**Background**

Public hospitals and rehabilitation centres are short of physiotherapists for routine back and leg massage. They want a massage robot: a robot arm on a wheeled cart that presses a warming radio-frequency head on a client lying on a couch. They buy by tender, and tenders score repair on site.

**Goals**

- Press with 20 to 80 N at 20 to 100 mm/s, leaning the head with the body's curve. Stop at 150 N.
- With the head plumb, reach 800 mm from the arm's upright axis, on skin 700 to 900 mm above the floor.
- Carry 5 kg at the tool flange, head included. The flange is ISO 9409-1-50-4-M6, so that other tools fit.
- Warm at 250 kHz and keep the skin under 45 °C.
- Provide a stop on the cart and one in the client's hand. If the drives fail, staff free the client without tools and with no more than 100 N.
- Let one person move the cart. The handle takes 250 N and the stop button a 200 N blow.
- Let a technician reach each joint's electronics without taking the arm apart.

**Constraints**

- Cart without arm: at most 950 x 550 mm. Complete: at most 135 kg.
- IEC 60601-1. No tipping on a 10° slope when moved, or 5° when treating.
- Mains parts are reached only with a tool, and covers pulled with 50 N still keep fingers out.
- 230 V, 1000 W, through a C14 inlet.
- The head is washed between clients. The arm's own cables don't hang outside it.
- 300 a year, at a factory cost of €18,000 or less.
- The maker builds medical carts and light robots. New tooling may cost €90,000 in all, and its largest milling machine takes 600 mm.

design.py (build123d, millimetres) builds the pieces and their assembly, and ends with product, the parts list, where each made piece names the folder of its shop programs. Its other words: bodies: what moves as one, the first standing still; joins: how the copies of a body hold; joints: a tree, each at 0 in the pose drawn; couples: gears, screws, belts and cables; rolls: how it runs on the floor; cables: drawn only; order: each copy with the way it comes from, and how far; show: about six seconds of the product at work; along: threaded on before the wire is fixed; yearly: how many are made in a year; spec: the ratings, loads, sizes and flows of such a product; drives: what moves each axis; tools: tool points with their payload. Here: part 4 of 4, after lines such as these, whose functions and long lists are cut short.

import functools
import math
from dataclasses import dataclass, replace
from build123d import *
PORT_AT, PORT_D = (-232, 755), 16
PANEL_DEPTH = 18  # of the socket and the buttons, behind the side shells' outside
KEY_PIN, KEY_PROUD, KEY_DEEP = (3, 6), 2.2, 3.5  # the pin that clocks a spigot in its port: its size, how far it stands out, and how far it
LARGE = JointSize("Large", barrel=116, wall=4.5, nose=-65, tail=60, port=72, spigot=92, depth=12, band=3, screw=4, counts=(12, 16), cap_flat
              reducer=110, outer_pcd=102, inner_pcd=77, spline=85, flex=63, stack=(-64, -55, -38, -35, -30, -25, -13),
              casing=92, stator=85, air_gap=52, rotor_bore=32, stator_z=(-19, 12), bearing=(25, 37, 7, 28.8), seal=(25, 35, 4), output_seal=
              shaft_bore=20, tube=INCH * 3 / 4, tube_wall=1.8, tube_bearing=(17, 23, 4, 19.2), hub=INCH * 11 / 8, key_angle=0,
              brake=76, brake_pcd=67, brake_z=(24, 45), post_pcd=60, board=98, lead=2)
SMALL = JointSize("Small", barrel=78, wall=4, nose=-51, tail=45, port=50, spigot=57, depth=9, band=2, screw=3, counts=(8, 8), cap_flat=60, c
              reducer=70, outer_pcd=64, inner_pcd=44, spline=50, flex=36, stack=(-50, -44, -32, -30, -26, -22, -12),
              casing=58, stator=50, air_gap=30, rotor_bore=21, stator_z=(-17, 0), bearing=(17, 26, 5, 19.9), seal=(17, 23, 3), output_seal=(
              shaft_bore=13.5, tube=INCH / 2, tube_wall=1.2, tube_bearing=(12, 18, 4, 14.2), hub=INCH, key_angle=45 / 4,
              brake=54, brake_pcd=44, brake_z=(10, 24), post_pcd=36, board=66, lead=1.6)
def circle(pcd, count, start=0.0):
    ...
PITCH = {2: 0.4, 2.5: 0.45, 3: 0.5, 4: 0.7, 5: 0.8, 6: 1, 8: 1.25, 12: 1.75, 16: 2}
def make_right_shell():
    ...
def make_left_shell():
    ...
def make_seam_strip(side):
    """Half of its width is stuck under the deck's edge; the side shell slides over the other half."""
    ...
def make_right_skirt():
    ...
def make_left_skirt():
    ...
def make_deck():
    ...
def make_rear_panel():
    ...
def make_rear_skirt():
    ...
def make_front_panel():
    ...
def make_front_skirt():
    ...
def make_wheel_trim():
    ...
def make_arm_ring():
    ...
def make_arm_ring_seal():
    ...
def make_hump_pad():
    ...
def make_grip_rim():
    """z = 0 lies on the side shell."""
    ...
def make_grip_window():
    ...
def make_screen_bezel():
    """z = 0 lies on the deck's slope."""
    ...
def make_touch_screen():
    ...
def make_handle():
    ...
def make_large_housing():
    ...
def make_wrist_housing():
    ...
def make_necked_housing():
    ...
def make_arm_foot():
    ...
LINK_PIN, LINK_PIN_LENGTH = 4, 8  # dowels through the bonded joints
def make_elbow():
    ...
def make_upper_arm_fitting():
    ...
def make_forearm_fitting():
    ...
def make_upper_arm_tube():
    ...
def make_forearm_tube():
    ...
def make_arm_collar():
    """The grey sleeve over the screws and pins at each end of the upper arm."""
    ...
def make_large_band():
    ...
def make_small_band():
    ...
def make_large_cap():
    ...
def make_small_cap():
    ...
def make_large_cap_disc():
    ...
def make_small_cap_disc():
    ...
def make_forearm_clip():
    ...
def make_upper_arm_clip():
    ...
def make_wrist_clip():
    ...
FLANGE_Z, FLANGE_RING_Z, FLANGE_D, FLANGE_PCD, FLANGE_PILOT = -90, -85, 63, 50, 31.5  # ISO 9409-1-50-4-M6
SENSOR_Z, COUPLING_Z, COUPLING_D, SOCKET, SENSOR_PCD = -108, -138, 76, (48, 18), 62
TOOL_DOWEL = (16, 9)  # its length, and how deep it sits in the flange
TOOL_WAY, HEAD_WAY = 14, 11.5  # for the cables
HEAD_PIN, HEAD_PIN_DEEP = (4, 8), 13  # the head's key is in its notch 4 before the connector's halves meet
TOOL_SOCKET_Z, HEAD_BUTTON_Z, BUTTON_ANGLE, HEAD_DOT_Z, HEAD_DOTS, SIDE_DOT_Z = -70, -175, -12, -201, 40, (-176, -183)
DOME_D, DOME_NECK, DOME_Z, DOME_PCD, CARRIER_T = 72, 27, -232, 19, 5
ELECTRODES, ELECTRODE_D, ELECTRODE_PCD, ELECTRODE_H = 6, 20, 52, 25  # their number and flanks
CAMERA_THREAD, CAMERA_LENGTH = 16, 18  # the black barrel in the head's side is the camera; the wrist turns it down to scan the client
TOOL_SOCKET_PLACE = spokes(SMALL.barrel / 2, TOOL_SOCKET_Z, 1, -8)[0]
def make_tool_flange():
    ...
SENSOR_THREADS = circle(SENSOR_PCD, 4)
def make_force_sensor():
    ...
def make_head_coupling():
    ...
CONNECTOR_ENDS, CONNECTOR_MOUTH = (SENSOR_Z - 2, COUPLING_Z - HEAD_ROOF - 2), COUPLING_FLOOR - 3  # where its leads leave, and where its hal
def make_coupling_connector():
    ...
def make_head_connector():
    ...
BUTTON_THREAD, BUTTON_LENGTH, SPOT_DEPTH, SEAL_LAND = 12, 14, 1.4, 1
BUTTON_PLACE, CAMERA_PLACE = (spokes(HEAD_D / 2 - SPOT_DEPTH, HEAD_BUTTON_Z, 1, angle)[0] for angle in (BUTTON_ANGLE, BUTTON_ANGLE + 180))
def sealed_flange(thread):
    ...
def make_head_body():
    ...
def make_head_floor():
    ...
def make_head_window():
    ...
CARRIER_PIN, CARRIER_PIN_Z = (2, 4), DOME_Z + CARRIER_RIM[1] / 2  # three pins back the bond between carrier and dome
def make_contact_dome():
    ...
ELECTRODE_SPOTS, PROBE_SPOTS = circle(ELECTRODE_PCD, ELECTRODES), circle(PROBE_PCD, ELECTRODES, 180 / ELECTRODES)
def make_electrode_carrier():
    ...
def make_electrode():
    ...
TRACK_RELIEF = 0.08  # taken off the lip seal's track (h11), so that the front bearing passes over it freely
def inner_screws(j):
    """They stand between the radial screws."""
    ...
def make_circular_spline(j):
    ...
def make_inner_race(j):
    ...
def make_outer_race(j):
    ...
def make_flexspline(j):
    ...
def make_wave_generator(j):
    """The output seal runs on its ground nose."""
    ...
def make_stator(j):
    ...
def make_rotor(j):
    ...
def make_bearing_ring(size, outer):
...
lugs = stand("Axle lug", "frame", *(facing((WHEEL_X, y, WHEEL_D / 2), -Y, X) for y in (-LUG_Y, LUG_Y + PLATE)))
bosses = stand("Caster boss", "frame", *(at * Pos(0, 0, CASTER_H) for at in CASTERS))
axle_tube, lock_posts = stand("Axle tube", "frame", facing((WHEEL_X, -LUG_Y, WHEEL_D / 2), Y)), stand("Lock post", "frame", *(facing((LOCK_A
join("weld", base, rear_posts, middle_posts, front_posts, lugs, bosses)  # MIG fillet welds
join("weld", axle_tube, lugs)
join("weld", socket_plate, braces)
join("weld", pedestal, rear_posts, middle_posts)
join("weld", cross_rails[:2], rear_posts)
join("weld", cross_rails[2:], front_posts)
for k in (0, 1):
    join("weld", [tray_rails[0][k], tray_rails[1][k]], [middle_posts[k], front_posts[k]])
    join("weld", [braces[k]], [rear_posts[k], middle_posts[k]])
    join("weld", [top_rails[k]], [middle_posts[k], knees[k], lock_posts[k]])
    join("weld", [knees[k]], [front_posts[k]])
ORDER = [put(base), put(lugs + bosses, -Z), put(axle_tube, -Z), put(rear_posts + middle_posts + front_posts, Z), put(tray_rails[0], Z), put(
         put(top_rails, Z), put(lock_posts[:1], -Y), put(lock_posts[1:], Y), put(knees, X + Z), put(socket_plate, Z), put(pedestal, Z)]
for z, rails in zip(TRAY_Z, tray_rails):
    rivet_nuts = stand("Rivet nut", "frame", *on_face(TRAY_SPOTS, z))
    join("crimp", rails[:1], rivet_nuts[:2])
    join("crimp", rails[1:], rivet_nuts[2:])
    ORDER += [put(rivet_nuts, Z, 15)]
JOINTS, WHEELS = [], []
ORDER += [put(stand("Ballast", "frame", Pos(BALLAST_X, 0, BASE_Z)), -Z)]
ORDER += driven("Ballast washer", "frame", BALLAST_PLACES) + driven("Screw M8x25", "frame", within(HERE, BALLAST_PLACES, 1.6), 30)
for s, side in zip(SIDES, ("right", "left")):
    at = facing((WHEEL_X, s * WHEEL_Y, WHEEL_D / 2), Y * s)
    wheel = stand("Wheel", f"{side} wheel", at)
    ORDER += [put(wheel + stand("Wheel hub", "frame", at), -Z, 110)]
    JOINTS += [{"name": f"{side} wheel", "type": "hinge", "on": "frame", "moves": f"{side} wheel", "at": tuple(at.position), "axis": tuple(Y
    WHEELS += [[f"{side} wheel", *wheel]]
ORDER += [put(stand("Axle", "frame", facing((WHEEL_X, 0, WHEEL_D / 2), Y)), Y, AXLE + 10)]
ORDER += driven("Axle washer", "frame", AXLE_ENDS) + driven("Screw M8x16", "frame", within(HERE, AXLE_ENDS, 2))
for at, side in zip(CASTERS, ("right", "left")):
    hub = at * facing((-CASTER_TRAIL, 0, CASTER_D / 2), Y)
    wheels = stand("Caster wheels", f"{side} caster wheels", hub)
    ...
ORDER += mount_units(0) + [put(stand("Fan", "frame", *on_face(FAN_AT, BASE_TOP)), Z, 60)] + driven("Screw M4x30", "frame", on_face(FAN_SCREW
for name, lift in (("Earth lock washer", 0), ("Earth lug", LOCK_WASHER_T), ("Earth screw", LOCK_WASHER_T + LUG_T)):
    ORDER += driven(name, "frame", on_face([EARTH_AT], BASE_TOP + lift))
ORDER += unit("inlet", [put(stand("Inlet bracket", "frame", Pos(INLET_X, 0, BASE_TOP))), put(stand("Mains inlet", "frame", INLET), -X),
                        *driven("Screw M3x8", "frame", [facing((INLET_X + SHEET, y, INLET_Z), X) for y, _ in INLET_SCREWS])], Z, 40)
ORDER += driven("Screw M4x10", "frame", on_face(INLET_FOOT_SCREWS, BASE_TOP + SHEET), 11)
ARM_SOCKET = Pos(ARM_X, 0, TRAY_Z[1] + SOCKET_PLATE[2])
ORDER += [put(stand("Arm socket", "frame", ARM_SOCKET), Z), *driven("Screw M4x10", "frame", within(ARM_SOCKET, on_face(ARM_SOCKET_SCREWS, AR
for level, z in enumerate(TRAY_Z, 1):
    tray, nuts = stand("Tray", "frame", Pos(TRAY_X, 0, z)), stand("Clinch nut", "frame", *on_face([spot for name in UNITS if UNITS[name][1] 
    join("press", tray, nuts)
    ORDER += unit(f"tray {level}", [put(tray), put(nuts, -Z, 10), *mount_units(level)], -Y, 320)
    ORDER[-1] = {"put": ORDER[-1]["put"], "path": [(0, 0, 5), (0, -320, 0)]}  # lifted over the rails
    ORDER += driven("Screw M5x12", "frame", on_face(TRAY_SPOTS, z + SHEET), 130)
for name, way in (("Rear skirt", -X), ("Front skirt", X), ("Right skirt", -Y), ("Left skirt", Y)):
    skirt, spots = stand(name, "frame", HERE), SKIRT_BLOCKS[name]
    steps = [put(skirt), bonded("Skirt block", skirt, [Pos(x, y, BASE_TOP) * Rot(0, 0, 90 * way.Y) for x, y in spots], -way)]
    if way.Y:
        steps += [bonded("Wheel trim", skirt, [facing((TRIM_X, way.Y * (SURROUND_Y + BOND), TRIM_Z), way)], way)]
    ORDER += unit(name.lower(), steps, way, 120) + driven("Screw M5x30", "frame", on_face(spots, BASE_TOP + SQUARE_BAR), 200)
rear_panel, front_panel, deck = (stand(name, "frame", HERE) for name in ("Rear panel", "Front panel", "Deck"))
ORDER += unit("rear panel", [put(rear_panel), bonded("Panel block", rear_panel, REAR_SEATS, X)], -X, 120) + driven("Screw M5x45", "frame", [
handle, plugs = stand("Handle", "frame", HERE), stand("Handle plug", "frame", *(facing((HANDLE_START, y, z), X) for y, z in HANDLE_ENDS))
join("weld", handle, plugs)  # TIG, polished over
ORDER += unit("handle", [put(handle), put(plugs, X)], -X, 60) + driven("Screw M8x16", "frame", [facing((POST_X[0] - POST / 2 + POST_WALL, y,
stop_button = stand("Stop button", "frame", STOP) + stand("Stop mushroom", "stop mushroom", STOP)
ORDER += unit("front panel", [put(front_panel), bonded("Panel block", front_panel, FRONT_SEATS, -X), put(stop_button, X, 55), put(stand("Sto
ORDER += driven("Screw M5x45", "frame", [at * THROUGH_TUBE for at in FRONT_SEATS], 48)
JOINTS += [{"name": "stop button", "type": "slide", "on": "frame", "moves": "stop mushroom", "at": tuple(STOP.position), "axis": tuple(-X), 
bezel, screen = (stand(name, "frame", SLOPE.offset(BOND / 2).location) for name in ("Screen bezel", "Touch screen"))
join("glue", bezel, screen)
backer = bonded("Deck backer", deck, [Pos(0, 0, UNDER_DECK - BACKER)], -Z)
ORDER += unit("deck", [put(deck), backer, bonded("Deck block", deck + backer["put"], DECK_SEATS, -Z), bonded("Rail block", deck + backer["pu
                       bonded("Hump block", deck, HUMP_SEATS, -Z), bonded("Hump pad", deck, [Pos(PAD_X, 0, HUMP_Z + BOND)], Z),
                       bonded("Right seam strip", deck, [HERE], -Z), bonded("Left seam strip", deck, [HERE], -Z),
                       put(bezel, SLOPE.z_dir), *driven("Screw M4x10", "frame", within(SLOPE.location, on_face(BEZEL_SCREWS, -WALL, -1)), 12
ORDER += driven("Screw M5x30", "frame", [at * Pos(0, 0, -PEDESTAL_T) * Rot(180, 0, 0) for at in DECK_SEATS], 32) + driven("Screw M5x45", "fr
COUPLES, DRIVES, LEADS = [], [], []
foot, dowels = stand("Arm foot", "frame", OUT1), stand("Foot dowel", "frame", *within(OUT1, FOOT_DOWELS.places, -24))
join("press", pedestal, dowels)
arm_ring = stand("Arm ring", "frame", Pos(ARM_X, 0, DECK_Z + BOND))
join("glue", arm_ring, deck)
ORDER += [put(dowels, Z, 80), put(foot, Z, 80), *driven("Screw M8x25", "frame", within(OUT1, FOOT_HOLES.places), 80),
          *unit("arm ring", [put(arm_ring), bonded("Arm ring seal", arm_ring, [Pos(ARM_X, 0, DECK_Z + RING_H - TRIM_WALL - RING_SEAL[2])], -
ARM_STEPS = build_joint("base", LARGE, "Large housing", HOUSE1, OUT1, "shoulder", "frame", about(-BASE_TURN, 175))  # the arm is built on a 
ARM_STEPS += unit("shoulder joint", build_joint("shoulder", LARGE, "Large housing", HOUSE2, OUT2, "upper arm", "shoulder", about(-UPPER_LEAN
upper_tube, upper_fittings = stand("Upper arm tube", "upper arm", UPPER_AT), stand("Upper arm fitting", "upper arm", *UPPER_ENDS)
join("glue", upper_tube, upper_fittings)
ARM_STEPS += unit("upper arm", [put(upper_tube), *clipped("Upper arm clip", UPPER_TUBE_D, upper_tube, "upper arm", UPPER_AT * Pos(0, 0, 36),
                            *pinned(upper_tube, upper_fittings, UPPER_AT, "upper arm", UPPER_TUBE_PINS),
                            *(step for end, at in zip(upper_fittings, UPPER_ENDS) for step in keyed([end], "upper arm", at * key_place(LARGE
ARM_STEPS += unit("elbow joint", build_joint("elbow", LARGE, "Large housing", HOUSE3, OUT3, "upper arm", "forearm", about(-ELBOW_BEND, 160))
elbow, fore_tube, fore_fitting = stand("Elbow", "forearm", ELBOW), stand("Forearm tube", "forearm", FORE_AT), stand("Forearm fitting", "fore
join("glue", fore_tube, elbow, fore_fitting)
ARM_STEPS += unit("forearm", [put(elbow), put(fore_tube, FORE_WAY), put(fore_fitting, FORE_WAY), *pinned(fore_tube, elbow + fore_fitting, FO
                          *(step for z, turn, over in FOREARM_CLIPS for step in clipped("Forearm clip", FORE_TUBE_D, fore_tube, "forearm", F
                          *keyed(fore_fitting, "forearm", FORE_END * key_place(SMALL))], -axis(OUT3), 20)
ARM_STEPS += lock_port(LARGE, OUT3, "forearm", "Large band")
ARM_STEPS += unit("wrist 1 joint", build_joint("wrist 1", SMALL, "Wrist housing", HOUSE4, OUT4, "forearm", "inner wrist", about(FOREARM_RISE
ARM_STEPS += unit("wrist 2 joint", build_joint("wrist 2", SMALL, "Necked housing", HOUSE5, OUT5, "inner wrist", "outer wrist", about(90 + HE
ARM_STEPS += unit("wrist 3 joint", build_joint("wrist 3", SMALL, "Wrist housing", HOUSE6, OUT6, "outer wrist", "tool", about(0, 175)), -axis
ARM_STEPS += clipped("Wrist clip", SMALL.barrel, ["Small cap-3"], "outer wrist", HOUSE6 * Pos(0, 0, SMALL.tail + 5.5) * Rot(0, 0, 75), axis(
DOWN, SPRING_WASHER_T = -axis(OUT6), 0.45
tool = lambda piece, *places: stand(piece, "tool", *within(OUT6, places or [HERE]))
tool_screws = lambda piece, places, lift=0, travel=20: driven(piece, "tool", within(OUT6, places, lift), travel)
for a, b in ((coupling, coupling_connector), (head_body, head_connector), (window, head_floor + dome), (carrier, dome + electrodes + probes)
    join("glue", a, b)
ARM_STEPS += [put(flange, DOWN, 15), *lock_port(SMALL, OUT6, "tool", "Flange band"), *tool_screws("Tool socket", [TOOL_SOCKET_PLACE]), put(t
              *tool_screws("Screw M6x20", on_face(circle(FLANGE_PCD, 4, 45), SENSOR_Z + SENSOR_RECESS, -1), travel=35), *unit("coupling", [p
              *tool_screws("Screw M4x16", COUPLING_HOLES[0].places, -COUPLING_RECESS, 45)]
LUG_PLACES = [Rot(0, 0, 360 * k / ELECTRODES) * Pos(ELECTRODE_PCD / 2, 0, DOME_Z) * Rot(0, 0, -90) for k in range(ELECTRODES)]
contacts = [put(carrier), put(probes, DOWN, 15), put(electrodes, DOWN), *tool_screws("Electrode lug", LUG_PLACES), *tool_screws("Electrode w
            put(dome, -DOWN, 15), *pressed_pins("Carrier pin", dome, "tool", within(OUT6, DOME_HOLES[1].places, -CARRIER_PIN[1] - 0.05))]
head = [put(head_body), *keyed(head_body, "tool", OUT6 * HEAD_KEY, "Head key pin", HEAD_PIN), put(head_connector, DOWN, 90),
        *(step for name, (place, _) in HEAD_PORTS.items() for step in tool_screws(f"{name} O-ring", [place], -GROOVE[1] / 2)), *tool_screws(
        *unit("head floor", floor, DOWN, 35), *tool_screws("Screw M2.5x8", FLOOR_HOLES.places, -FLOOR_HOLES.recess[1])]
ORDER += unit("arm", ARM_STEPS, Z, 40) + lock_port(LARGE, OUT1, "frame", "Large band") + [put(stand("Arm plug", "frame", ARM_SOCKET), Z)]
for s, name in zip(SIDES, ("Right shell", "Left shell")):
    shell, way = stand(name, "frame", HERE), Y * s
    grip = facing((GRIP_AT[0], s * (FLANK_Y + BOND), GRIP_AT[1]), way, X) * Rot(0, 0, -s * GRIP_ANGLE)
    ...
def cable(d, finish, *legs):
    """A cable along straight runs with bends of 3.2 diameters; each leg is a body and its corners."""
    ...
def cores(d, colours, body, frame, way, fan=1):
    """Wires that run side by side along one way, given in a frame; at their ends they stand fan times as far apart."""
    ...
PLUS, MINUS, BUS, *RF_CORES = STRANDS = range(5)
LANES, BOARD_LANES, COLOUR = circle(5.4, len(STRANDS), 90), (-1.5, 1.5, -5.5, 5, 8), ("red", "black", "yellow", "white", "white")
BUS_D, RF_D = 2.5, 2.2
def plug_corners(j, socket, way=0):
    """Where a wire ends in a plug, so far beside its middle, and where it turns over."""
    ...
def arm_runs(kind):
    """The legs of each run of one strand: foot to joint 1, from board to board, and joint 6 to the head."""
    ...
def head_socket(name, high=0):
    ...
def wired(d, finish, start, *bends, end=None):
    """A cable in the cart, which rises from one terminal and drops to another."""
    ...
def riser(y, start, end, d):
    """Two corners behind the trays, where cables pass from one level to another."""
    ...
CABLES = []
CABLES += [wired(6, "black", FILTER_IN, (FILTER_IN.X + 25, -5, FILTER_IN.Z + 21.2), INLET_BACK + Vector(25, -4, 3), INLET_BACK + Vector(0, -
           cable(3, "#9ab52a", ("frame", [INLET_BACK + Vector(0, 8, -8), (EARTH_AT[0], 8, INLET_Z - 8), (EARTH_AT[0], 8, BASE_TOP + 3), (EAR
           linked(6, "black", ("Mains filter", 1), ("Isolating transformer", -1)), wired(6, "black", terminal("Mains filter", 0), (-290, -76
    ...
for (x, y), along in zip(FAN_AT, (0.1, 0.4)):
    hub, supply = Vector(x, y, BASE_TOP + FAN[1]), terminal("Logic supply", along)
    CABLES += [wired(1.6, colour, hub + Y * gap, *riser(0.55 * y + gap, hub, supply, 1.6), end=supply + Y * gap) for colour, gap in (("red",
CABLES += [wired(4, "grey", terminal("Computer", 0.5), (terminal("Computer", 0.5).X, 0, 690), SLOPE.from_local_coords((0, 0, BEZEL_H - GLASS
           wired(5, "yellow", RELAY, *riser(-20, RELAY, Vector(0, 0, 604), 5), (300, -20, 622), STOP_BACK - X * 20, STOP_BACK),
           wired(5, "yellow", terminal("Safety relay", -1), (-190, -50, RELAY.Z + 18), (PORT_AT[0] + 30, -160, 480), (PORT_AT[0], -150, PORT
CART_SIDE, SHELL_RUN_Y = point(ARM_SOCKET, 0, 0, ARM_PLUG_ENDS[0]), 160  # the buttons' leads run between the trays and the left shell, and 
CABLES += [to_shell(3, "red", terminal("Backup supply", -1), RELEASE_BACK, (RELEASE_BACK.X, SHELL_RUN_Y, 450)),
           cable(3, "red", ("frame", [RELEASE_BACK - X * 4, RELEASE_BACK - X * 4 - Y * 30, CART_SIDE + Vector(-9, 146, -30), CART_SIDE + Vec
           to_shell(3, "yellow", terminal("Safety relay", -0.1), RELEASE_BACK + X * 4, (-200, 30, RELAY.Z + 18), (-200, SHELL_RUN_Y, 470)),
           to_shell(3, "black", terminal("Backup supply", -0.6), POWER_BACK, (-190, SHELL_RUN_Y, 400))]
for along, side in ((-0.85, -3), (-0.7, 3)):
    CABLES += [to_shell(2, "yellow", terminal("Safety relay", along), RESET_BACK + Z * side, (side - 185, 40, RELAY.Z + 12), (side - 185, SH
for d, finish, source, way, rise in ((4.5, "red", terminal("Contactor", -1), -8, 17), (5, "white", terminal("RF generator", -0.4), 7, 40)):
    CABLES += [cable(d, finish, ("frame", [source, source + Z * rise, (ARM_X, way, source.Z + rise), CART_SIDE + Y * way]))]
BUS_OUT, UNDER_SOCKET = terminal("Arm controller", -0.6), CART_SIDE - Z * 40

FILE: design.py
CABLES += [wired(BUS_D, "yellow", BUS_OUT, *riser(0, BUS_OUT, UNDER_SOCKET - Z * 10, BUS_D), UNDER_SOCKET, CART_SIDE)]

TAIL = [(0, 0), (0, 25), (55, 70), (55, 110), (0, 155)]  # from the plug: a bow with 50 of slack, to unplug it and for the base's twist
for kind in STRANDS:
    runs, lanes = arm_runs(kind)
    sizes = [LARGE.lead] * 3 + [SMALL.lead] * 3 if kind < BUS else [RF_D if kind in RF_CORES else BUS_D] * 7  # the 48 V pair ends at the last board
    runs[0].insert(0, ("frame", [point(ARM_SOCKET, x, 0, ARM_PLUG_ENDS[1] + z) + lanes[0] for x, z in TAIL]))
    runs[-1].append(("tool", [point(OUT6, 0, 0, CONNECTOR_ENDS[0]) + lanes[-1]]))
    CABLES += [cable(d, COLOUR[kind], *run) for d, run in zip(sizes, runs)] if kind <= BUS else [cable(RF_D, COLOUR[kind], *(leg for run in runs for leg in run))]
for j, house, body in LEADS:
    y, rim, d, (u, v) = thin_leads_y(j), -j.post_pcd / 2 - 3.2, 1.9 if j is LARGE else 1.4, motor_lead_at(j)
    for k, (colour, (du, dv)) in enumerate(zip(("red", "white", "black"), circle(1.2 * d, 3, 90))):
        plug = plug_corners(j, "motor", 3 * (k - 1))
        CABLES += [cable(d, colour, (body, [point(house, *corner) for corner in [(u + du, v + dv, j.stator_z[1]), (u + du, v + dv, plug[1][2]), *plug[::-1]]]))]
    for colour, socket, starts in (("blue", "brake", [(1.5, y, j.brake_z[1])]), ("grey", "encoders", [(-1.5, rim, j.brake_z[1] + 4), (-1.5, y, j.brake_z[1] + 4)])):
        top, over = plug_corners(j, socket)
        CABLES += cores(1.1, (colour, colour), body, house, [*starts, (*starts[-1][:2], over[2] - 3), (*over[:2], over[2] - 3), top])
WIRES, OVER = ("red", "black", "yellow", "white"), 8
for start, turn in ((tuple(point(TOOL_SOCKET_PLACE, 0, 0, -12)), 340), ((TOOL_WAY / 2, 0, SENSOR_Z + 9), 200)):
    lane = circle(TOOL_WAY - 3.5, 1, turn)[0]
    CABLES += cores(0.8, WIRES, "tool", OUT6, [start, (*lane, start[2]), (*lane, CONNECTOR_ENDS[0])], fan=2)
for socket, count, start in (("camera", 4, CAMERA_PLACE * Pos(0, 0, -CAMERA_LENGTH)), ("button", 3, BUTTON_PLACE * Pos(0, 0, -BUTTON_LENGTH))):
    CABLES += cores(0.8, WIRES[:count], "tool", OUT6, [tuple(start.position), head_socket(socket, HEAD_BUTTON_Z - head_socket(socket)[2]), head_socket(socket)], fan=2)
CABLES += cores(0.8, WIRES, "tool", OUT6, [(9, -6, CONNECTOR_ENDS[1]), (9, -6, CONNECTOR_ENDS[1] - 12), head_socket("feed", 2 * OVER), head_socket("feed")], fan=2)
for k, (lug, probe) in enumerate(zip(LUG_PLACES, PROBE_SPOTS)):
    barrel, rf_lane, lane = point(lug, 0, -ELECTRODE_LUG[2], ELECTRODE_LUG[3] / 2), circle(HEAD_WAY - 3.5, ELECTRODES)[k], circle(HEAD_WAY - 3.5, ELECTRODES, 180 / ELECTRODES)[k]
    end = Vector(head_socket("probes")) + X * 1.25 * (k - 2.5)
    CABLES += [cable(1.5, "white", ("tool", [point(OUT6, *corner) for corner in (barrel, (*rf_lane, barrel.Z), (*rf_lane, CONNECTOR_ENDS[1]))])),
               cable(1.2, "grey", ("tool", [point(OUT6, *corner) for corner in ((*probe, DOME_Z + 1), (*probe, DOME_Z + 5.5), (*lane, DOME_Z + 5.5), (*lane, end.Z + OVER), end + Z * OVER, end)]))]


def copies(name, piece):
    return [place * piece for place in PLACES[name]]


if __name__ == "__main__":
    assembly = Compound(children=[
        *copies("Right shell", make_right_shell()),  # Right shell
        *copies("Left shell", make_left_shell()),  # Left shell
        *copies("Deck", make_deck()),  # Deck
        *copies("Rear panel", make_rear_panel()),  # Rear panel
        *copies("Front panel", make_front_panel()),  # Front panel
        *copies("Right skirt", make_right_skirt()),  # Right skirt
        *copies("Left skirt", make_left_skirt()),  # Left skirt
        *copies("Rear skirt", make_rear_skirt()),  # Rear skirt
        *copies("Front skirt", make_front_skirt()),  # Front skirt
        *copies("Wheel trim", make_wheel_trim()),  # Wheel trim
        *copies("Arm ring", make_arm_ring()),  # Arm ring
        *copies("Arm ring seal", make_arm_ring_seal()),  # Arm ring seal
        *copies("Right seam strip", make_seam_strip(-1)),  # Right seam strip
        *copies("Left seam strip", make_seam_strip(1)),  # Left seam strip
        *copies("Hump pad", make_hump_pad()),  # Hump pad
        *copies("Grip rim", make_grip_rim()),  # Grip rim
        *copies("Grip window", make_grip_window()),  # Grip window
        *copies("Screen bezel", make_screen_bezel()),  # Screen bezel
        *copies("Handle", make_handle()),  # Handle
        *copies("Handle plug", make_handle_plug()),  # Handle plug
        *copies("Panel block", make_panel_block()),  # Panel block
        *copies("Deck block", make_deck_block()),  # Deck block
        *copies("Hump block", make_hump_block()),  # Hump block
        *copies("Stud block", make_stud_block()),  # Stud block

        *copies("Rail block", make_rail_block()),  # Rail block
        *copies("Deck backer", make_deck_backer()),  # Deck backer
        *copies("Rear corner block", make_rear_corner_block()),  # Rear corner block
        *copies("Front corner block", make_front_corner_block()),  # Front corner block
        *copies("Heel block", make_heel_block()),  # Heel block
        *copies("Foot block", make_foot_block()),  # Foot block
        *copies("Skirt block", make_skirt_block()),  # Skirt block
        *copies("Base plate", make_base_plate()),  # Base plate
        *copies("Pedestal plate", make_pedestal_plate()),  # Pedestal plate
        *copies("Socket plate", make_socket_plate()),  # Socket plate
        *copies("Rear post", make_rear_post()),  # Rear post
        *copies("Middle post", make_middle_post()),  # Middle post
        *copies("Front post", make_front_post()),  # Front post
        *copies("Top rail", make_top_rail()),  # Top rail
        *copies("Knee", make_knee()),  # Knee
        *copies("Tray rail", make_tray_rail()),  # Tray rail
        *copies("Cross rail", make_cross_rail()),  # Cross rail
        *copies("Side brace", make_side_brace()),  # Side brace
        *copies("Axle lug", make_axle_lug()),  # Axle lug
        *copies("Axle tube", make_axle_tube()),  # Axle tube
        *copies("Lock post", make_lock_post()),  # Lock post
        *copies("Caster boss", make_caster_boss()),  # Caster boss
        *copies("Ballast", make_ballast()),  # Ballast
        *copies("Axle", make_axle()),  # Axle
        *copies("Tray", make_tray()),  # Tray
        *copies("Inlet bracket", make_inlet_bracket()),  # Inlet bracket
        *copies("Arm foot", make_arm_foot()),  # Arm foot
        *copies("Large housing", make_large_housing()),  # Large housing
        *copies("Wrist housing", make_wrist_housing()),  # Wrist housing
        *copies("Necked housing", make_necked_housing()),  # Necked housing
        *copies("Elbow", make_elbow()),  # Elbow
        *copies("Upper arm tube", make_upper_arm_tube()),  # Upper arm tube
        *copies("Forearm tube", make_forearm_tube()),  # Forearm tube
        *copies("Upper arm fitting", make_upper_arm_fitting()),  # Upper arm fitting
        *copies("Forearm fitting", make_forearm_fitting()),  # Forearm fitting
        *copies("Arm collar", make_arm_collar()),  # Arm collar
        *copies("Large band", make_large_band()),  # Large band
        *copies("Small band", make_small_band()),  # Small band
        *copies("Flange band", make_small_band()),  # Flange band
        *copies("Forearm clip", make_forearm_clip()),  # Forearm clip
        *copies("Upper arm clip", make_upper_arm_clip()),  # Upper arm clip
        *copies("Wrist clip", make_wrist_clip()),  # Wrist clip
        *copies("Large cap", make_large_cap()),  # Large cap
        *copies("Large cap disc", make_large_cap_disc()),  # Large cap disc
        *copies("Large motor casing", make_large_motor_casing()),  # Large motor casing
        *copies("Large bearing plate", make_large_bearing_plate()),  # Large bearing plate
        *copies("Large output flange", make_large_output_flange()),  # Large output flange
        *copies("Large motor shaft", make_large_motor_shaft()),  # Large motor shaft
        *copies("Large centre tube", make_large_centre_tube()),  # Large centre tube
        *copies("Large brake hub", make_large_brake_hub()),  # Large brake hub
        *copies("Large drive board", make_large_drive_board()),  # Large drive board
        *copies("Large circular spline", make_circular_spline(LARGE)),  # Large circular spline
        *copies("Large flexspline", make_flexspline(LARGE)),  # Large flexspline
        *copies("Large wave generator", make_wave_generator(LARGE)),  # Large wave generator
        *copies("Large outer race", make_outer_race(LARGE)),  # Large outer race
        *copies("Large inner race", make_inner_race(LARGE)),  # Large inner race
        *copies("Large stator", make_stator(LARGE)),  # Large stator
        *copies("Large rotor", make_rotor(LARGE)),  # Large rotor
        *copies("Large bearing outer ring", make_bearing_ring(LARGE.bearing, True)),  # Large bearing outer ring
        *copies("Large bearing inner ring", make_bearing_ring(LARGE.bearing, False)),  # Large bearing inner ring
        *copies("Large shim", make_shim(LARGE)),  # Large shim
        *copies("Large tube bearing outer ring", make_bearing_ring(LARGE.tube_bearing, True)),  # Large tube bearing outer ring
        *copies("Large tube bearing inner ring", make_bearing_ring(LARGE.tube_bearing, False)),  # Large tube bearing inner ring
        *copies("Large cable bush", make_cable_bush(tube_bore(LARGE), LARGE.tube_bearing[0])),  # Large cable bush
        *copies("Large lip seal", make_lip_seal(*LARGE.seal, TRACK_RELIEF)),  # Large lip seal
        *copies("Large output seal", make_lip_seal(*LARGE.output_seal)),  # Large output seal
        *copies("Large O-ring", make_o_ring(o_ring_bore(LARGE))),  # Large O-ring
        *copies("Large brake", make_brake(LARGE)),  # Large brake
        *copies("Large brake disc", make_brake_disc(LARGE)),  # Large brake disc
        *copies("Large motor encoder ring", make_motor_encoder_ring(LARGE)),  # Large motor encoder ring
        *copies("Large output encoder ring", make_output_encoder_ring(LARGE)),  # Large output encoder ring
        *copies("Large encoder read head", make_read_head(LARGE)),  # Large encoder read head
        *copies("Small cap", make_small_cap()),  # Small cap
        *copies("Small cap disc", make_small_cap_disc()),  # Small cap disc
        *copies("Small motor casing", make_small_motor_casing()),  # Small motor casing
        *copies("Small bearing plate", make_small_bearing_plate()),  # Small bearing plate
        *copies("Small output flange", make_small_output_flange()),  # Small output flange
        *copies("Small motor shaft", make_small_motor_shaft()),  # Small motor shaft
        *copies("Small centre tube", make_small_centre_tube()),  # Small centre tube
        *copies("Small brake hub", make_small_brake_hub()),  # Small brake hub
        *copies("Small drive board", make_small_drive_board()),  # Small drive board
        *copies("Small circular spline", make_circular_spline(SMALL)),  # Small circular spline
        *copies("Small flexspline", make_flexspline(SMALL)),  # Small flexspline
        *copies("Small wave generator", make_wave_generator(SMALL)),  # Small wave generator
        *copies("Small outer race", make_outer_race(SMALL)),  # Small outer race
        *copies("Small inner race", make_inner_race(SMALL)),  # Small inner race
        *copies("Small stator", make_stator(SMALL)),  # Small stator
        *copies("Small rotor", make_rotor(SMALL)),  # Small rotor
        *copies("Small bearing outer ring", make_bearing_ring(SMALL.bearing, True)),  # Small bearing outer ring
        *copies("Small bearing inner ring", make_bearing_ring(SMALL.bearing, False)),  # Small bearing inner ring
        *copies("Small shim", make_shim(SMALL)),  # Small shim
        *copies("Small tube bearing outer ring", make_bearing_ring(SMALL.tube_bearing, True)),  # Small tube bearing outer ring
        *copies("Small tube bearing inner ring", make_bearing_ring(SMALL.tube_bearing, False)),  # Small tube bearing inner ring
        *copies("Small cable bush", make_cable_bush(tube_bore(SMALL), SMALL.tube_bearing[0])),  # Small cable bush
        *copies("Small lip seal", make_lip_seal(*SMALL.seal, TRACK_RELIEF)),  # Small lip seal
        *copies("Small output seal", make_lip_seal(*SMALL.output_seal)),  # Small output seal
        *copies("Small O-ring", make_o_ring(o_ring_bore(SMALL))),  # Small O-ring
        *copies("Small brake", make_brake(SMALL)),  # Small brake
        *copies("Small brake disc", make_brake_disc(SMALL)),  # Small brake disc
        *copies("Small motor encoder ring", make_motor_encoder_ring(SMALL)),  # Small motor encoder ring
        *copies("Small output encoder ring", make_output_encoder_ring(SMALL)),  # Small output encoder ring
        *copies("Small encoder read head", make_read_head(SMALL)),  # Small encoder read head
        *copies("Standoff M3x10", make_standoff(10)),  # Standoff M3x10
        *copies("Standoff M3x27", make_standoff(27)),  # Standoff M3x27
        *copies("Tool flange", make_tool_flange()),  # Tool flange
        *copies("Head coupling", make_head_coupling()),  # Head coupling
        *copies("Head body", make_head_body()),  # Head body
        *copies("Head floor", make_head_floor()),  # Head floor
        *copies("Head window", make_head_window()),  # Head window
        *copies("Contact dome", make_contact_dome()),  # Contact dome
        *copies("Electrode", make_electrode()),  # Electrode
        *copies("Electrode carrier", make_electrode_carrier()),  # Electrode carrier
        *copies("Light board", make_light_board()),  # Light board
        *copies("Force sensor", make_force_sensor()),  # Force sensor
        *copies("Depth camera", make_camera()),  # Depth camera
        *copies("Coupling connector", make_coupling_connector()),  # Coupling connector
        *copies("Head connector", make_head_connector()),  # Head connector
        *copies("Head O-ring", make_o_ring(93)),  # Head O-ring
        *copies("Electrode lug", make_ring_lug(*ELECTRODE_LUG)),  # Electrode lug
        *copies("Skin probe", make_skin_probe()),  # Skin probe
        *copies("Head button", make_panel_part(BUTTON_THREAD, BUTTON_LENGTH, sealed_flange(BUTTON_THREAD), 2.5)),  # Head button
        *copies("Button O-ring", make_o_ring(BUTTON_THREAD)),  # Button O-ring
        *copies("Camera O-ring", make_o_ring(CAMERA_THREAD)),  # Camera O-ring
        *copies("Tool socket", make_panel_part(8, 12, 9, 0.8, 5)),  # Tool socket
        *copies("Hand stop socket", make_panel_part(PORT_D, PANEL_DEPTH, 23, 1.5, 11)),  # Hand stop socket
        *copies("Release button", make_release_button()),  # Release button
        *copies("Reset button", make_panel_part(PORT_D, PANEL_DEPTH, 19, 3)),  # Reset button
        *copies("Power switch", make_power_switch()),  # Power switch
        *copies("Arm socket", make_arm_socket()),  # Arm socket
        *copies("Arm plug", make_arm_plug()),  # Arm plug
        *copies("Socket nut", make_ring_nut(PORT_D, 19)),  # Socket nut
        *copies("Stop button", make_stop_body()),  # Stop button
        *copies("Stop mushroom", make_stop_mushroom()),  # Stop mushroom
        *copies("Stop button nut", make_ring_nut(22, 27)),  # Stop button nut
        *copies("Touch screen", make_touch_screen()),  # Touch screen
        *copies("Mains inlet", make_mains_inlet()),  # Mains inlet
        *copies("Arm supply", make_unit("Arm supply")),  # Arm supply
        *copies("Backup supply", make_unit("Backup supply")),  # Backup supply
        *copies("Isolating transformer", make_unit("Isolating transformer")),  # Isolating transformer
        *copies("Mains filter", make_unit("Mains filter")),  # Mains filter
        *copies("Braking clamp", make_unit("Braking clamp")),  # Braking clamp
        *copies("RF generator", make_unit("RF generator")),  # RF generator
        *copies("Logic supply", make_unit("Logic supply")),  # Logic supply
        *copies("Safety relay", make_unit("Safety relay")),  # Safety relay
        *copies("Contactor", make_unit("Contactor")),  # Contactor
        *copies("Arm controller", make_unit("Arm controller")),  # Arm controller
        *copies("Computer", make_unit("Computer")),  # Computer
        *copies("Fan", make_fan()),  # Fan
        *copies("Wheel", make_wheel()),  # Wheel
        *copies("Wheel hub", make_wheel_hub()),  # Wheel hub
        *copies("Caster stem", make_caster_stem()),  # Caster stem
        *copies("Caster fork", make_caster_fork()),  # Caster fork
        *copies("Caster wheels", make_caster_wheels()),  # Caster wheels
        *copies("Caster pedal", make_caster_pedal()),  # Caster pedal
        *copies("Hook stud", make_hook_stud()),  # Hook stud
        *copies("Screw M2.5x8", make_cap_screw(2.5, 8)),  # Screw M2.5x8
        *copies("Screw M2.5x16", make_cap_screw(2.5, 16)),  # Screw M2.5x16
        *copies("Screw M3x8", make_cap_screw(3, 8)),  # Screw M3x8
        *copies("Screw M3x16", make_cap_screw(3, 16)),  # Screw M3x16
        *copies("Screw M3x20", make_cap_screw(3, 20)),  # Screw M3x20
        *copies("Screw M3x30", make_cap_screw(3, 30)),  # Screw M3x30
        *copies("Screw M4x6", make_cap_screw(4, 6)),  # Screw M4x6
        *copies("Screw M4x10", make_cap_screw(4, 10)),  # Screw M4x10
        *copies("Screw M4x16", make_cap_screw(4, 16)),  # Screw M4x16
        *copies("Screw M4x30", make_cap_screw(4, 30)),  # Screw M4x30
        *copies("Screw M4x40", make_cap_screw(4, 40)),  # Screw M4x40
        *copies("Screw M5x12", make_cap_screw(5, 12)),  # Screw M5x12
        *copies("Screw M5x30", make_cap_screw(5, 30)),  # Screw M5x30
        *copies("Screw M5x45", make_cap_screw(5, 45)),  # Screw M5x45
        *copies("Screw M6x20", make_cap_screw(6, 20)),  # Screw M6x20
        *copies("Screw M8x16", make_cap_screw(8, 16)),  # Screw M8x16
        *copies("Screw M8x25", make_cap_screw(8, 25)),  # Screw M8x25
        *copies("Earth screw", make_cap_screw(5, 10)),  # Earth screw
        *copies("Earth lug", make_ring_lug(*EARTH_LUG)),  # Earth lug
        *copies("Earth lock washer", make_washer(5.3, 10, LOCK_WASHER_T)),  # Earth lock washer
        *copies("Countersunk screw M3x8", make_countersunk_screw(3, 8)),  # Countersunk screw M3x8
        *copies("Countersunk screw M3x16", make_countersunk_screw(3, 16)),  # Countersunk screw M3x16
        *copies("Countersunk screw M4x16", make_countersunk_screw(4, 16)),  # Countersunk screw M4x16
        *copies("Set screw M5x12", make_set_screw(5, 12)),  # Set screw M5x12
        *copies("Lock screw", make_button_screw(5, 12)),  # Lock screw
        *copies("Key pin", make_dowel(*KEY_PIN)),  # Key pin
        *copies("Head key pin", make_dowel(*HEAD_PIN)),  # Head key pin
        *copies("Carrier pin", make_dowel(*CARRIER_PIN)),  # Carrier pin
        *copies("Washer M3", make_washer(3.2, 7, 0.5)),  # Washer M3
        *copies("Clip screw", make_tapping_screw(2.9, 13)),  # Clip screw
        *copies("Link pin", make_dowel(LINK_PIN, LINK_PIN_LENGTH)),  # Link pin
        *copies("Foot dowel", make_dowel(6, 20)),  # Foot dowel
        *copies("Tool dowel", make_dowel(6, TOOL_DOWEL[0])),  # Tool dowel
        *copies("Clinch nut", make_clinch_nut()),  # Clinch nut
        *copies("Rivet nut", make_rivet_nut()),  # Rivet nut
        *copies("Electrode washer", make_washer(3.2, 5.5, SPRING_WASHER_T)),  # Electrode washer
        *copies("Ballast washer", make_washer(8.4, 16, 1.6)),  # Ballast washer
        *copies("Axle washer", make_washer(8.4, 24, 2)),  # Axle washer
    ])


def made(folder, material, finish):
    return {"folder": folder, "material": material, "finish": finish}


def bought(name, grams, finish, *tapped_holes):
    return {"bought": name, "grams": grams, "finish": finish, **({"threads": list(tapped_holes)} if tapped_holes else {})}


def threads(d, spots, start, end, male=False, pitch=0):
    return [{"male": male, "d": d, "pitch": pitch or PITCH[d], "from": [x, y, start], "to": [x, y, end]} for x, y in spots]


def stem(d, pitch, length):
    return threads(d, [(0, 0)], 0, -length, male=True, pitch=pitch)


ALLOY, STEEL = "aluminium 6061-T6", "mild steel S235"
WHITE, GREY, GREY_PLASTIC, ARM, SILVER, FRAME = "#f1f2f4 paint", "#8b8d91 paint", "#77787c plastic", "#e4e5e8 paint", "#aeaeb2 anodised aluminium", "dark grey paint"
REDUCER = {"Large": "strain wave reducer size 25, 100:1, hollow, with crossed roller output bearing", "Small": "strain wave reducer size 14, 100:1, hollow, with crossed roller output bearing"}
MOTOR = {"Large": "frameless motor 85x23, 48 V 400 W, 1.3 N m rated, 3.6 N m peak", "Small": "frameless motor 50x09, 48 V 100 W, 0.3 N m rated, 0.9 N m peak"}
BRAKE = {"Large": "spring-applied disc brake 48 V 7 W, 1.8 N m", "Small": "spring-applied disc brake 48 V 4 W, 0.35 N m"}


def reach(base, shoulder, elbow, tilt=0):
    return {"base": base, "shoulder": shoulder, "elbow": elbow, "wrist 1": elbow - shoulder, "wrist 2": tilt}


product = {
    "name": "Physiotherapy massage robot cart",
    "yearly": 300,
    "pieces": {
        "Right shell": made("right_shell", "ABS", WHITE),
        "Left shell": made("left_shell", "ABS", WHITE),
        "Deck": made("deck", "ABS", WHITE),
        "Rear panel": made("rear_panel", "ABS", WHITE),
        "Front panel": made("front_panel", "ABS", WHITE),
        "Right skirt": made("right_skirt", "ABS", GREY),
        "Left skirt": made("left_skirt", "ABS", GREY),
        "Rear skirt": made("rear_skirt", "ABS", GREY),
        "Front skirt": made("front_skirt", "ABS", GREY),
        "Wheel trim": made("wheel_trim", "ABS", "#f1f2f4 plastic"),
        "Arm ring": made("arm_ring", "ABS", GREY_PLASTIC),
        "Arm ring seal": made("arm_ring_seal", "rubber EPDM", "black rubber"),
        "Right seam strip": bought("self-adhesive EPDM strip 24x2, cut from the roll", 42, "#e4e5e8 rubber") | {"material": "rubber EPDM"},
        "Left seam strip": bought("self-adhesive EPDM strip 24x2, cut from the roll", 42, "#e4e5e8 rubber") | {"material": "rubber EPDM"},
        "Hump pad": made("hump_pad", "ABS", GREY_PLASTIC),
        "Grip rim": made("grip_rim", ALLOY, "chrome"),
        "Grip window": made("grip_window", "PC", "#1d1c14 plastic"),
        "Screen bezel": made("screen_bezel", ALLOY, "chrome"),
        "Handle": made("handle", "stainless steel 304", "chrome"),
        "Handle plug": made("handle_plug", "stainless steel 304", "stainless steel"),
        "Panel block": made("panel_block", "ABS", "#e6e2d6 plastic"),
        "Deck block": made("deck_block", "ABS", "#e6e2d6 plastic"),
        "Hump block": made("hump_block", "ABS", "#e6e2d6 plastic"),
        "Stud block": made("stud_block", "ABS", "#e6e2d6 plastic"),
        "Rail block": made("rail_block", "ABS", "#e6e2d6 plastic"),
        "Deck backer": made("deck_backer", "ABS", "#e6e2d6 plastic"),
        "Rear corner block": made("rear_corner_block", "ABS", "#e6e2d6 plastic"),
        "Front corner block": made("front_corner_block", "ABS", "#e6e2d6 plastic"),
        "Heel block": made("heel_block", "ABS", "#e6e2d6 plastic"),
        "Foot block": made("foot_block", "ABS", "#e6e2d6 plastic"),
        "Skirt block": made("skirt_block", "ABS", "#e6e2d6 plastic"),
        "Base plate": made("base_plate", STEEL, FRAME),
        "Pedestal plate": made("pedestal_plate", STEEL, FRAME),
        "Socket plate": made("socket_plate", STEEL, FRAME),
        "Rear post": made("rear_post", STEEL, FRAME),
        "Middle post": made("middle_post", STEEL, FRAME),
        "Front post": made("front_post", STEEL, FRAME),
        "Top rail": made("top_rail", STEEL, FRAME),
        "Knee": made("knee", STEEL, FRAME),
        "Tray rail": made("tray_rail", STEEL, FRAME),
        "Cross rail": made("cross_rail", STEEL, FRAME),
        "Side brace": made("side_brace", STEEL, FRAME),
        "Axle lug": made("axle_lug", STEEL, FRAME),
        "Axle tube": made("axle_tube", STEEL, FRAME),
        "Lock post": made("lock_post", STEEL, FRAME),
        "Caster boss": made("caster_boss", STEEL, FRAME),
        "Ballast": made("ballast", STEEL, FRAME),
        "Axle": made("axle", "steel C45", "zinc steel"),
        "Tray": made("tray", "galvanised steel DX51D", "zinc steel"),
        "Inlet bracket": made("inlet_bracket", "galvanised steel DX51D", "zinc steel"),
        "Arm foot": made("arm_foot", "aluminium A356", ARM),
        "Large housing": made("large_housing", "aluminium A356", ARM),
        "Wrist housing": made("wrist_housing", "aluminium A356", ARM),
        "Necked housing": made("necked_housing", "aluminium A356", ARM),
        "Elbow": made("elbow", "aluminium A356", ARM),
        "Upper arm tube": made("upper_arm_tube", ALLOY, ARM),
        "Forearm tube": made("forearm_tube", ALLOY, ARM),
        "Upper arm fitting": made("upper_arm_fitting", ALLOY, "aluminium"),
        "Forearm fitting": made("forearm_fitting", ALLOY, "#e4e5e8 paint"),
        "Arm collar": made("arm_collar", "silicone", "#77787c rubber"),
        "Large band": made("large_band", "silicone", "#e4e5e8 rubber"),
        "Small band": made("small_band", "silicone", "#e4e5e8 rubber"),
        "Flange band": made("small_band", "silicone", "#aeaeb2 rubber"),
        "Forearm clip": made("forearm_clip", "PA12", "#d9dadd plastic"),
        "Upper arm clip": made("upper_arm_clip", "PA12", "#d9dadd plastic"),
        "Wrist clip": made("wrist_clip", "PA12", "#d9dadd plastic"),
        "Large cap": made("large_cap", "ABS", GREY_PLASTIC),
        "Large cap disc": made("large_cap_disc", "ABS", "#c4c5c9 plastic"),
        "Large motor casing": made("large_motor_casing", ALLOY, "aluminium"),
        "Large bearing plate": made("large_bearing_plate", ALLOY, "aluminium"),
        "Large output flange": made("large_output_flange", ALLOY, "aluminium"),
        "Large motor shaft": made("large_motor_shaft", "steel C45", "steel"),
        "Large centre tube": made("large_centre_tube", ALLOY, "aluminium"),
        "Large brake hub": made("large_brake_hub", "steel C45", "blackened steel"),
        "Large drive board": made("large_drive_board", "FR4", "green plastic"),
        "Large circular spline": bought(REDUCER["Large"], 170, "steel"),
        "Large flexspline": bought(REDUCER["Large"], 115, "steel"),
        "Large wave generator": bought(REDUCER["Large"], 150, "steel"),
        "Large outer race": bought(REDUCER["Large"], 450, "steel"),
        "Large inner race": bought(REDUCER["Large"], 280, "steel", *threads(LARGE.screw, inner_screws(LARGE), LARGE.stack[1], LARGE.stack[2] - 1)),
        "Large stator": bought(MOTOR["Large"], 560, "copper"),
        "Large rotor": bought(MOTOR["Large"], 220, "blackened steel"),
        "Large bearing outer ring": {"bought": "BEARING 6805"},
        "Large bearing inner ring": {"bought": "BEARING 6805"},
        "Large shim": bought("shim ring for a 37 bearing seat, 0.9 to 1.1 in steps of 0.02", 1, "steel"),
        "Large tube bearing outer ring": bought("sealed ball bearing 6703-2RS 17x23x4", 2.5, "steel"),
        "Large tube bearing inner ring": bought("sealed ball bearing 6703-2RS 17x23x4", 1.5, "steel"),
        "Large cable bush": bought("slit nylon cable bush for a 15.5 hole", 0.2, "white plastic"),
        "Large lip seal": bought("radial shaft seal 25x35x4 NBR", 3, "black rubber") | {"material": "rubber NBR"},
        "Large output seal": bought("radial shaft seal 30x37x4 NBR", 2, "black rubber") | {"material": "rubber NBR"},
        "Large O-ring": {"bought": "ORING 88x1.5"},
        "Large brake": bought(BRAKE["Large"], 360, "zinc steel", *threads(3, circle(LARGE.post_pcd, 3, 60), LARGE.brake_z[1], LARGE.brake_z[1] - 6.5)),
        "Large brake disc": bought(BRAKE["Large"], 25, "#6b4a2b plastic"),
        "Large motor encoder ring": bought("magnetic encoder ring, 17 bit, 28 bore", 4, "blackened steel"),
        "Large output encoder ring": bought("magnetic encoder ring, 19 bit, on a steel hub, 17 bore", 12, "blackened steel"),
        "Large encoder read head": bought("dual absolute encoder read head, 32 rings, SPI, 3.3 V 0.1 A", 22, "black plastic"),
        "Small cap": made("small_cap", "ABS", GREY_PLASTIC),
        "Small cap disc": made("small_cap_disc", "ABS", "#c4c5c9 plastic"),
        "Small motor casing": made("small_motor_casing", ALLOY, "aluminium"),
        "Small bearing plate": made("small_bearing_plate", ALLOY, "aluminium"),
        "Small output flange": made("small_output_flange", ALLOY, "aluminium"),
        "Small motor shaft": made("small_motor_shaft", "steel C45", "steel"),
        "Small centre tube": made("small_centre_tube", ALLOY, "aluminium"),
        "Small brake hub": made("small_brake_hub", "steel C45", "blackened steel"),
        "Small drive board": made("small_drive_board", "FR4", "green plastic"),
        "Small circular spline": bought(REDUCER["Small"], 42, "steel"),
        "Small flexspline": bought(REDUCER["Small"], 40, "steel"),
        "Small wave generator": bought(REDUCER["Small"], 32, "steel"),
        "Small outer race": bought(REDUCER["Small"], 155, "steel"),
        "Small inner race": bought(REDUCER["Small"], 68, "steel", *threads(SMALL.screw, inner_screws(SMALL), SMALL.stack[1], SMALL.stack[2] - 1)),
        "Small stator": bought(MOTOR["Small"], 115, "copper"),
        "Small rotor": bought(MOTOR["Small"], 24, "blackened steel"),
        "Small bearing outer ring": {"bought": "BEARING 6803"},
        "Small bearing inner ring": {"bought": "BEARING 6803"},
        "Small shim": bought("shim ring for a 26 bearing seat, 0.9 to 1.1 in steps of 0.02", 1, "steel"),
        "Small tube bearing outer ring": bought("sealed ball bearing 6701-2RS 12x18x4", 2, "steel"),
        "Small tube bearing inner ring": bought("sealed ball bearing 6701-2RS 12x18x4", 1, "steel"),
        "Small cable bush": bought("slit nylon cable bush for a 10.3 hole", 0.2, "white plastic"),
        "Small lip seal": bought("radial shaft seal 17x23x3 NBR", 1, "black rubber") | {"material": "rubber NBR"},
        "Small output seal": bought("radial shaft seal 20x26x4 NBR", 2, "black rubber") | {"material": "rubber NBR"},
        "Small O-ring": {"bought": "ORING 53x1.5"},
        "Small brake": bought(BRAKE["Small"], 130, "zinc steel", *threads(3, circle(SMALL.post_pcd, 3, 60), SMALL.brake_z[1], SMALL.brake_z[1] - 6.5)),
        "Small brake disc": bought(BRAKE["Small"], 8, "#6b4a2b plastic"),
        "Small motor encoder ring": bought("magnetic encoder ring, 17 bit, 20 bore", 3, "blackened steel"),
        "Small output encoder ring": bought("magnetic encoder ring, 19 bit, on a steel hub, 12 bore", 7, "blackened steel"),
        "Small encoder read head": bought("dual absolute encoder read head, 24 rings, SPI, 3.3 V 0.1 A", 8, "black plastic"),
        "Standoff M3x10": bought("hexagon standoff M3x10, male and female", 2, "brass", *threads(3, [(0, 0)], 0, -STUD, male=True), *threads(3, [(0, 0)], 10, 3)),
        "Standoff M3x27": bought("hexagon standoff M3x27, male and female", 4, "brass", *threads(3, [(0, 0)], 0, -STUD, male=True), *threads(3, [(0, 0)], 27, 20)),
        "Tool flange": made("tool_flange", ALLOY, SILVER),
        "Head coupling": made("head_coupling", ALLOY, SILVER),
        "Head body": made("head_body", ALLOY, SILVER),
        "Head floor": made("head_floor", ALLOY, SILVER),
        "Contact dome": made("contact_dome", "stainless steel 304", "chrome"),
        "Electrode": made("electrode", "stainless steel 316", "chrome"),
        "Electrode carrier": made("electrode_carrier", "PPSU", "clear"),
        "Head window": made("head_window", "PPSU", "clear"),
        "Light board": made("light_board", "FR4", "white plastic"),
        "Force sensor": bought("six-axis force sensor 400 N 20 N m, 12 V 1.5 W, CAN with terminator, ISO 9409-1-50-4-M6", 260, SILVER, *threads(4, SENSOR_THREADS, SENSOR_Z, SENSOR_Z + 10)),
        "Depth camera": bought("time-of-flight depth camera, 100 x 100 points, 70 degrees, sealed M16x1 barrel, UART, 3.3 V 0.7 W", 14, "black plastic", *stem(CAMERA_THREAD, 1, CAMERA_LENGTH)),
        "Coupling connector": bought("blind-mate medical connector, keyed socket insert, 2 RF poles 4 kV 3 A and 4 signal poles", 9, "black plastic"),
        "Head connector": bought("blind-mate medical connector, keyed and sealed plug insert, 2 RF poles 4 kV 3 A and 4 signal poles", 18, "black plastic"),
        "Head O-ring": {"bought": "ORING 93x1.5"},
        "Electrode lug": bought("crimp ring lug M3", 0.4, "brass"),
        "Skin probe": bought("spring-tip thermistor probe NTC 10k, sealed PEEK sheath and lead insulated for 4 kV", 1, "#d8cfb8 plastic"),
        "Head button": bought("sealed lit push button M12x1, 3.3 V", 8, "white plastic", *stem(BUTTON_THREAD, 1, BUTTON_LENGTH)),
        "Button O-ring": {"bought": "ORING 12x1.5"},
        "Camera O-ring": {"bought": "ORING 16x1.5"},
        "Tool socket": bought("M8 panel socket, 4 poles", 4, "black plastic", *stem(8, 1, 12)),
        "Hand stop socket": bought("panel socket M16x1 for a hand-held stop, 4 poles", 12, "black plastic", *stem(PORT_D, 1, PANEL_DEPTH)),
        "Release button": bought("guarded latching push button M16x1, 1 NO and 1 force-guided NC, 60 V 2 A", 18, "#e8c018 plastic", *stem(PORT_D, 1, PANEL_DEPTH)),
        "Power switch": bought("rotary on-off switch M16x1, 60 V 2 A", 16, "black plastic", *stem(PORT_D, 1, PANEL_DEPTH)),
        "Reset button": bought("push button M16x1, momentary, 24 V", 12, "#2f62b5 plastic", *stem(PORT_D, 1, PANEL_DEPTH)),
        "Arm socket": bought("sealed hybrid flange socket M30: 2 poles 25 A, 2 RF poles 4 kV, 3 signal poles, earth", 90, "aluminium", *threads(ARM_PLUG_THREAD, [(0, 0)], ARM_SOCKET_FLANGE[1], ARM_SOCKET_FLANGE[1] + 12, male=True, pitch=1.5)),
        "Arm plug": bought("keyed hybrid cable plug with coupling nut M30", 50, "aluminium", *threads(ARM_PLUG_THREAD, [(0, 0)], ARM_SOCKET_FLANGE[1], ARM_SOCKET_FLANGE[1] + 13, pitch=1.5)),
        "Socket nut": bought("panel nut M16x1", 3, "zinc steel", *threads(PORT_D, [(0, 0)], 0, -4, pitch=1)),
        "Stop button": bought("emergency stop button 22 mm, latching, 2 NC", 45, "#d8d8da plastic", *stem(22, 1, 16)),
        "Stop mushroom": bought("emergency stop button 22 mm, latching, 2 NC", 10, "#e0383c plastic"),
        "Stop button nut": bought("panel nut M22x1", 4, "black plastic", *threads(22, [(0, 0)], 0, -4, pitch=1)),
        "Touch screen": bought("10.1 inch touch display with cover glass, 24 V 8 W", 850, "#11161f plastic") | {"material": "glass"},
        "Mains inlet": bought("IEC 60320 C14 inlet with two-pole switch and fuses, 250 V 10 A", 60, "#2c2c2e plastic", *threads(3, [(y, 0) for y, _ in INLET_SCREWS], 0, 8)),
        "Arm supply": bought("medical power supply 100-240 V to 48 V 1000 W, 2 MOPP", 1950, "aluminium"),
        "Backup supply": bought("DC UPS 48 V 25 A with LiFePO4 battery 2.5 Ah, protection, thermistor, fused outputs, one of them straight from the battery, and an isolating relay for the others with remote on-off input and run-on timer", 2100, "#33363b paint"),
        "Isolating transformer": bought("potted medical isolating transformer 115/230 V 400 VA with thermal fuse", 4200, "black plastic"),
        "Mains filter": bought("medical mains filter 250 V 10 A", 160, "zinc steel"),
        "Braking clamp": bought("regeneration clamp 54 V 100 W, with resistor and thermal cut-out", 350, "aluminium"),
        "RF generator": bought("RF generator 250 kHz 150 W with matching network, floating type BF output and its own impedance and time cut-out", 3400, "aluminium"),

        "Logic supply": bought("isolated DC converter 48 V to 24 V 150 W", 450, "aluminium"),
        "Safety relay": bought("two-channel safety relay with monitored hand reset, 24 V 2 W", 190, "#e8c018 plastic"),
        "Contactor": bought("DC contactor 60 V 32 A, coil 24 V 3 W", 380, "#4a4d52 plastic"),
        "Arm controller": bought("arm motion controller with CAN, 24 V 20 W", 1700, "#33363b paint"),
        "Computer": bought("fanless computer with wireless network, 24 V 35 W", 1900, "#33363b paint"),
        "Fan": bought("fan 120x25 with filter, 24 V 3 W", 160, "black plastic"),
        "Wheel": bought("wheel 200x34, polyurethane tread, ball bearing hub, 3/4 inch bore", 750, "#2f3a45 rubber"),
        "Wheel hub": bought("wheel 200x34, polyurethane tread, ball bearing hub, 3/4 inch bore", 130, "steel"),
        "Caster stem": bought("twin-wheel swivel castor 80 with lock, M12 stem", 50, "zinc steel", *threads(12, [(0, 0)], CASTER_H, CASTER_H + 20, male=True)),
        "Caster fork": bought("twin-wheel swivel castor 80 with lock, M12 stem", 130, "#1f2328 plastic"),
        "Caster wheels": bought("twin-wheel swivel castor 80 with lock, M12 stem", 190, "#2b3138 plastic"),
        "Caster pedal": bought("twin-wheel swivel castor 80 with lock, M12 stem", 10, "#c9cacd plastic"),
        "Hook stud": bought("keyhole stud M5 with collar, neck 6, head 12", 8, "zinc steel", *threads(5, [(0, 0)], 0, 12, male=True)),
        "Screw M2.5x8": {"bought": "ISO4762 M2.5x8"},
        "Screw M2.5x16": {"bought": "ISO4762 M2.5x16"},
        "Screw M3x8": {"bought": "ISO4762 M3x8"},
        "Screw M3x16": {"bought": "ISO4762 M3x16"},
        "Screw M3x20": {"bought": "ISO4762 M3x20"},
        "Screw M3x30": {"bought": "ISO4762 M3x30"},
        "Screw M4x6": {"bought": "ISO4762 M4x6"},
        "Screw M4x10": {"bought": "ISO4762 M4x10"},
        "Screw M4x16": {"bought": "ISO4762 M4x16"},
        "Screw M4x30": {"bought": "ISO4762 M4x30"},
        "Screw M4x40": {"bought": "ISO4762 M4x40"},
        "Screw M5x12": {"bought": "ISO4762 M5x12"},
        "Screw M5x30": {"bought": "ISO4762 M5x30"},
        "Screw M5x45": {"bought": "ISO4762 M5x45"},
        "Screw M6x20": {"bought": "ISO4762 M6x20"},
        "Screw M8x16": {"bought": "ISO4762 M8x16"},
        "Screw M8x25": {"bought": "ISO4762 M8x25"},
        "Earth screw": {"bought": "ISO4762 M5x10"},
        "Earth lug": bought("crimp ring lug M5 for the earth wire", 1, "brass"),
        "Earth lock washer": bought("serrated lock washer DIN 6798 M5", 0.3, "zinc steel"),
        "Countersunk screw M3x8": {"bought": "ISO10642 M3x8"},
        "Countersunk screw M3x16": {"bought": "ISO10642 M3x16"},
        "Countersunk screw M4x16": {"bought": "ISO10642 M4x16"},
        "Set screw M5x12": {"bought": "ISO4026 M5x12"},
        "Lock screw": {"bought": "ISO7380 M5x12", "finish": "blackened steel"},
        "Key pin": {"bought": "ISO2338 3x6"},
        "Head key pin": {"bought": "ISO2338 4x8", "finish": "stainless steel"},
        "Carrier pin": {"bought": "ISO2338 2x4", "finish": "stainless steel"},
        "Washer M3": {"bought": "ISO7089 M3"},
        "Clip screw": {"bought": "TAPPING 2.9x13"},
        "Link pin": {"bought": "ISO2338 4x8"},
        "Foot dowel": {"bought": "ISO2338 6x20"},
        "Tool dowel": {"bought": "ISO2338 6x16"},
        "Clinch nut": {"bought": "CLINCH M4"},
        "Rivet nut": bought("blind rivet nut M5, small countersunk head", 2, "zinc steel", *threads(5, [(0, 0)], -5, -RIVET_NUT[2])),
        "Electrode washer": bought("conical spring lock washer M3", 0.06, "stainless steel"),
        "Ballast washer": {"bought": "ISO7089 M8"},
        "Axle washer": bought("large washer ISO 7093 M8", 6, "zinc steel"),
    },
    "bodies": BODIES,
    "joins": JOINS,
    "joints": JOINTS,
    "couples": COUPLES,
    "drives": DRIVES,
    "tools": [{"on": "Tool flange-1", "at": tuple(point(OUT6, 0, 0, FLANGE_Z)), "payload_kg": 5}],
    "rolls": {"along": [1, 0, 0], "wheels": WHEELS},
    "cables": CABLES,
    "order": ORDER,
    "show": [{"move": reach(-105, -35, -5), "seconds": 1.5},
             {"move": reach(-105, -72, -22) | {"wrist 3": -90}, "seconds": 1},
             {"light": True, "seconds": 0.3},
             {"move": reach(-120, -76, -30, 15) | {"wrist 3": 120}, "seconds": 1},
             {"move": reach(-90, -76, -30, -15) | {"wrist 3": -120}, "seconds": 1.3},
             {"move": reach(0, 0, 0) | {"wrist 3": 0}, "seconds": 1.5}],
    "spec": {"grams": 115000, "volts": 230, "watts": 1000, "mates": [["Tool flange-1", "PCD 50"]],
             "loads": [{"on": "Handle-1", "newtons": 250, "way": [1, 0, 0]}, {"on": "Stop button-1", "newtons": 200, "way": [-1, 0, 0]}, {"on": "Electrode carrier-1", "newtons": 150, "way": tuple(-DOWN)}]},
}
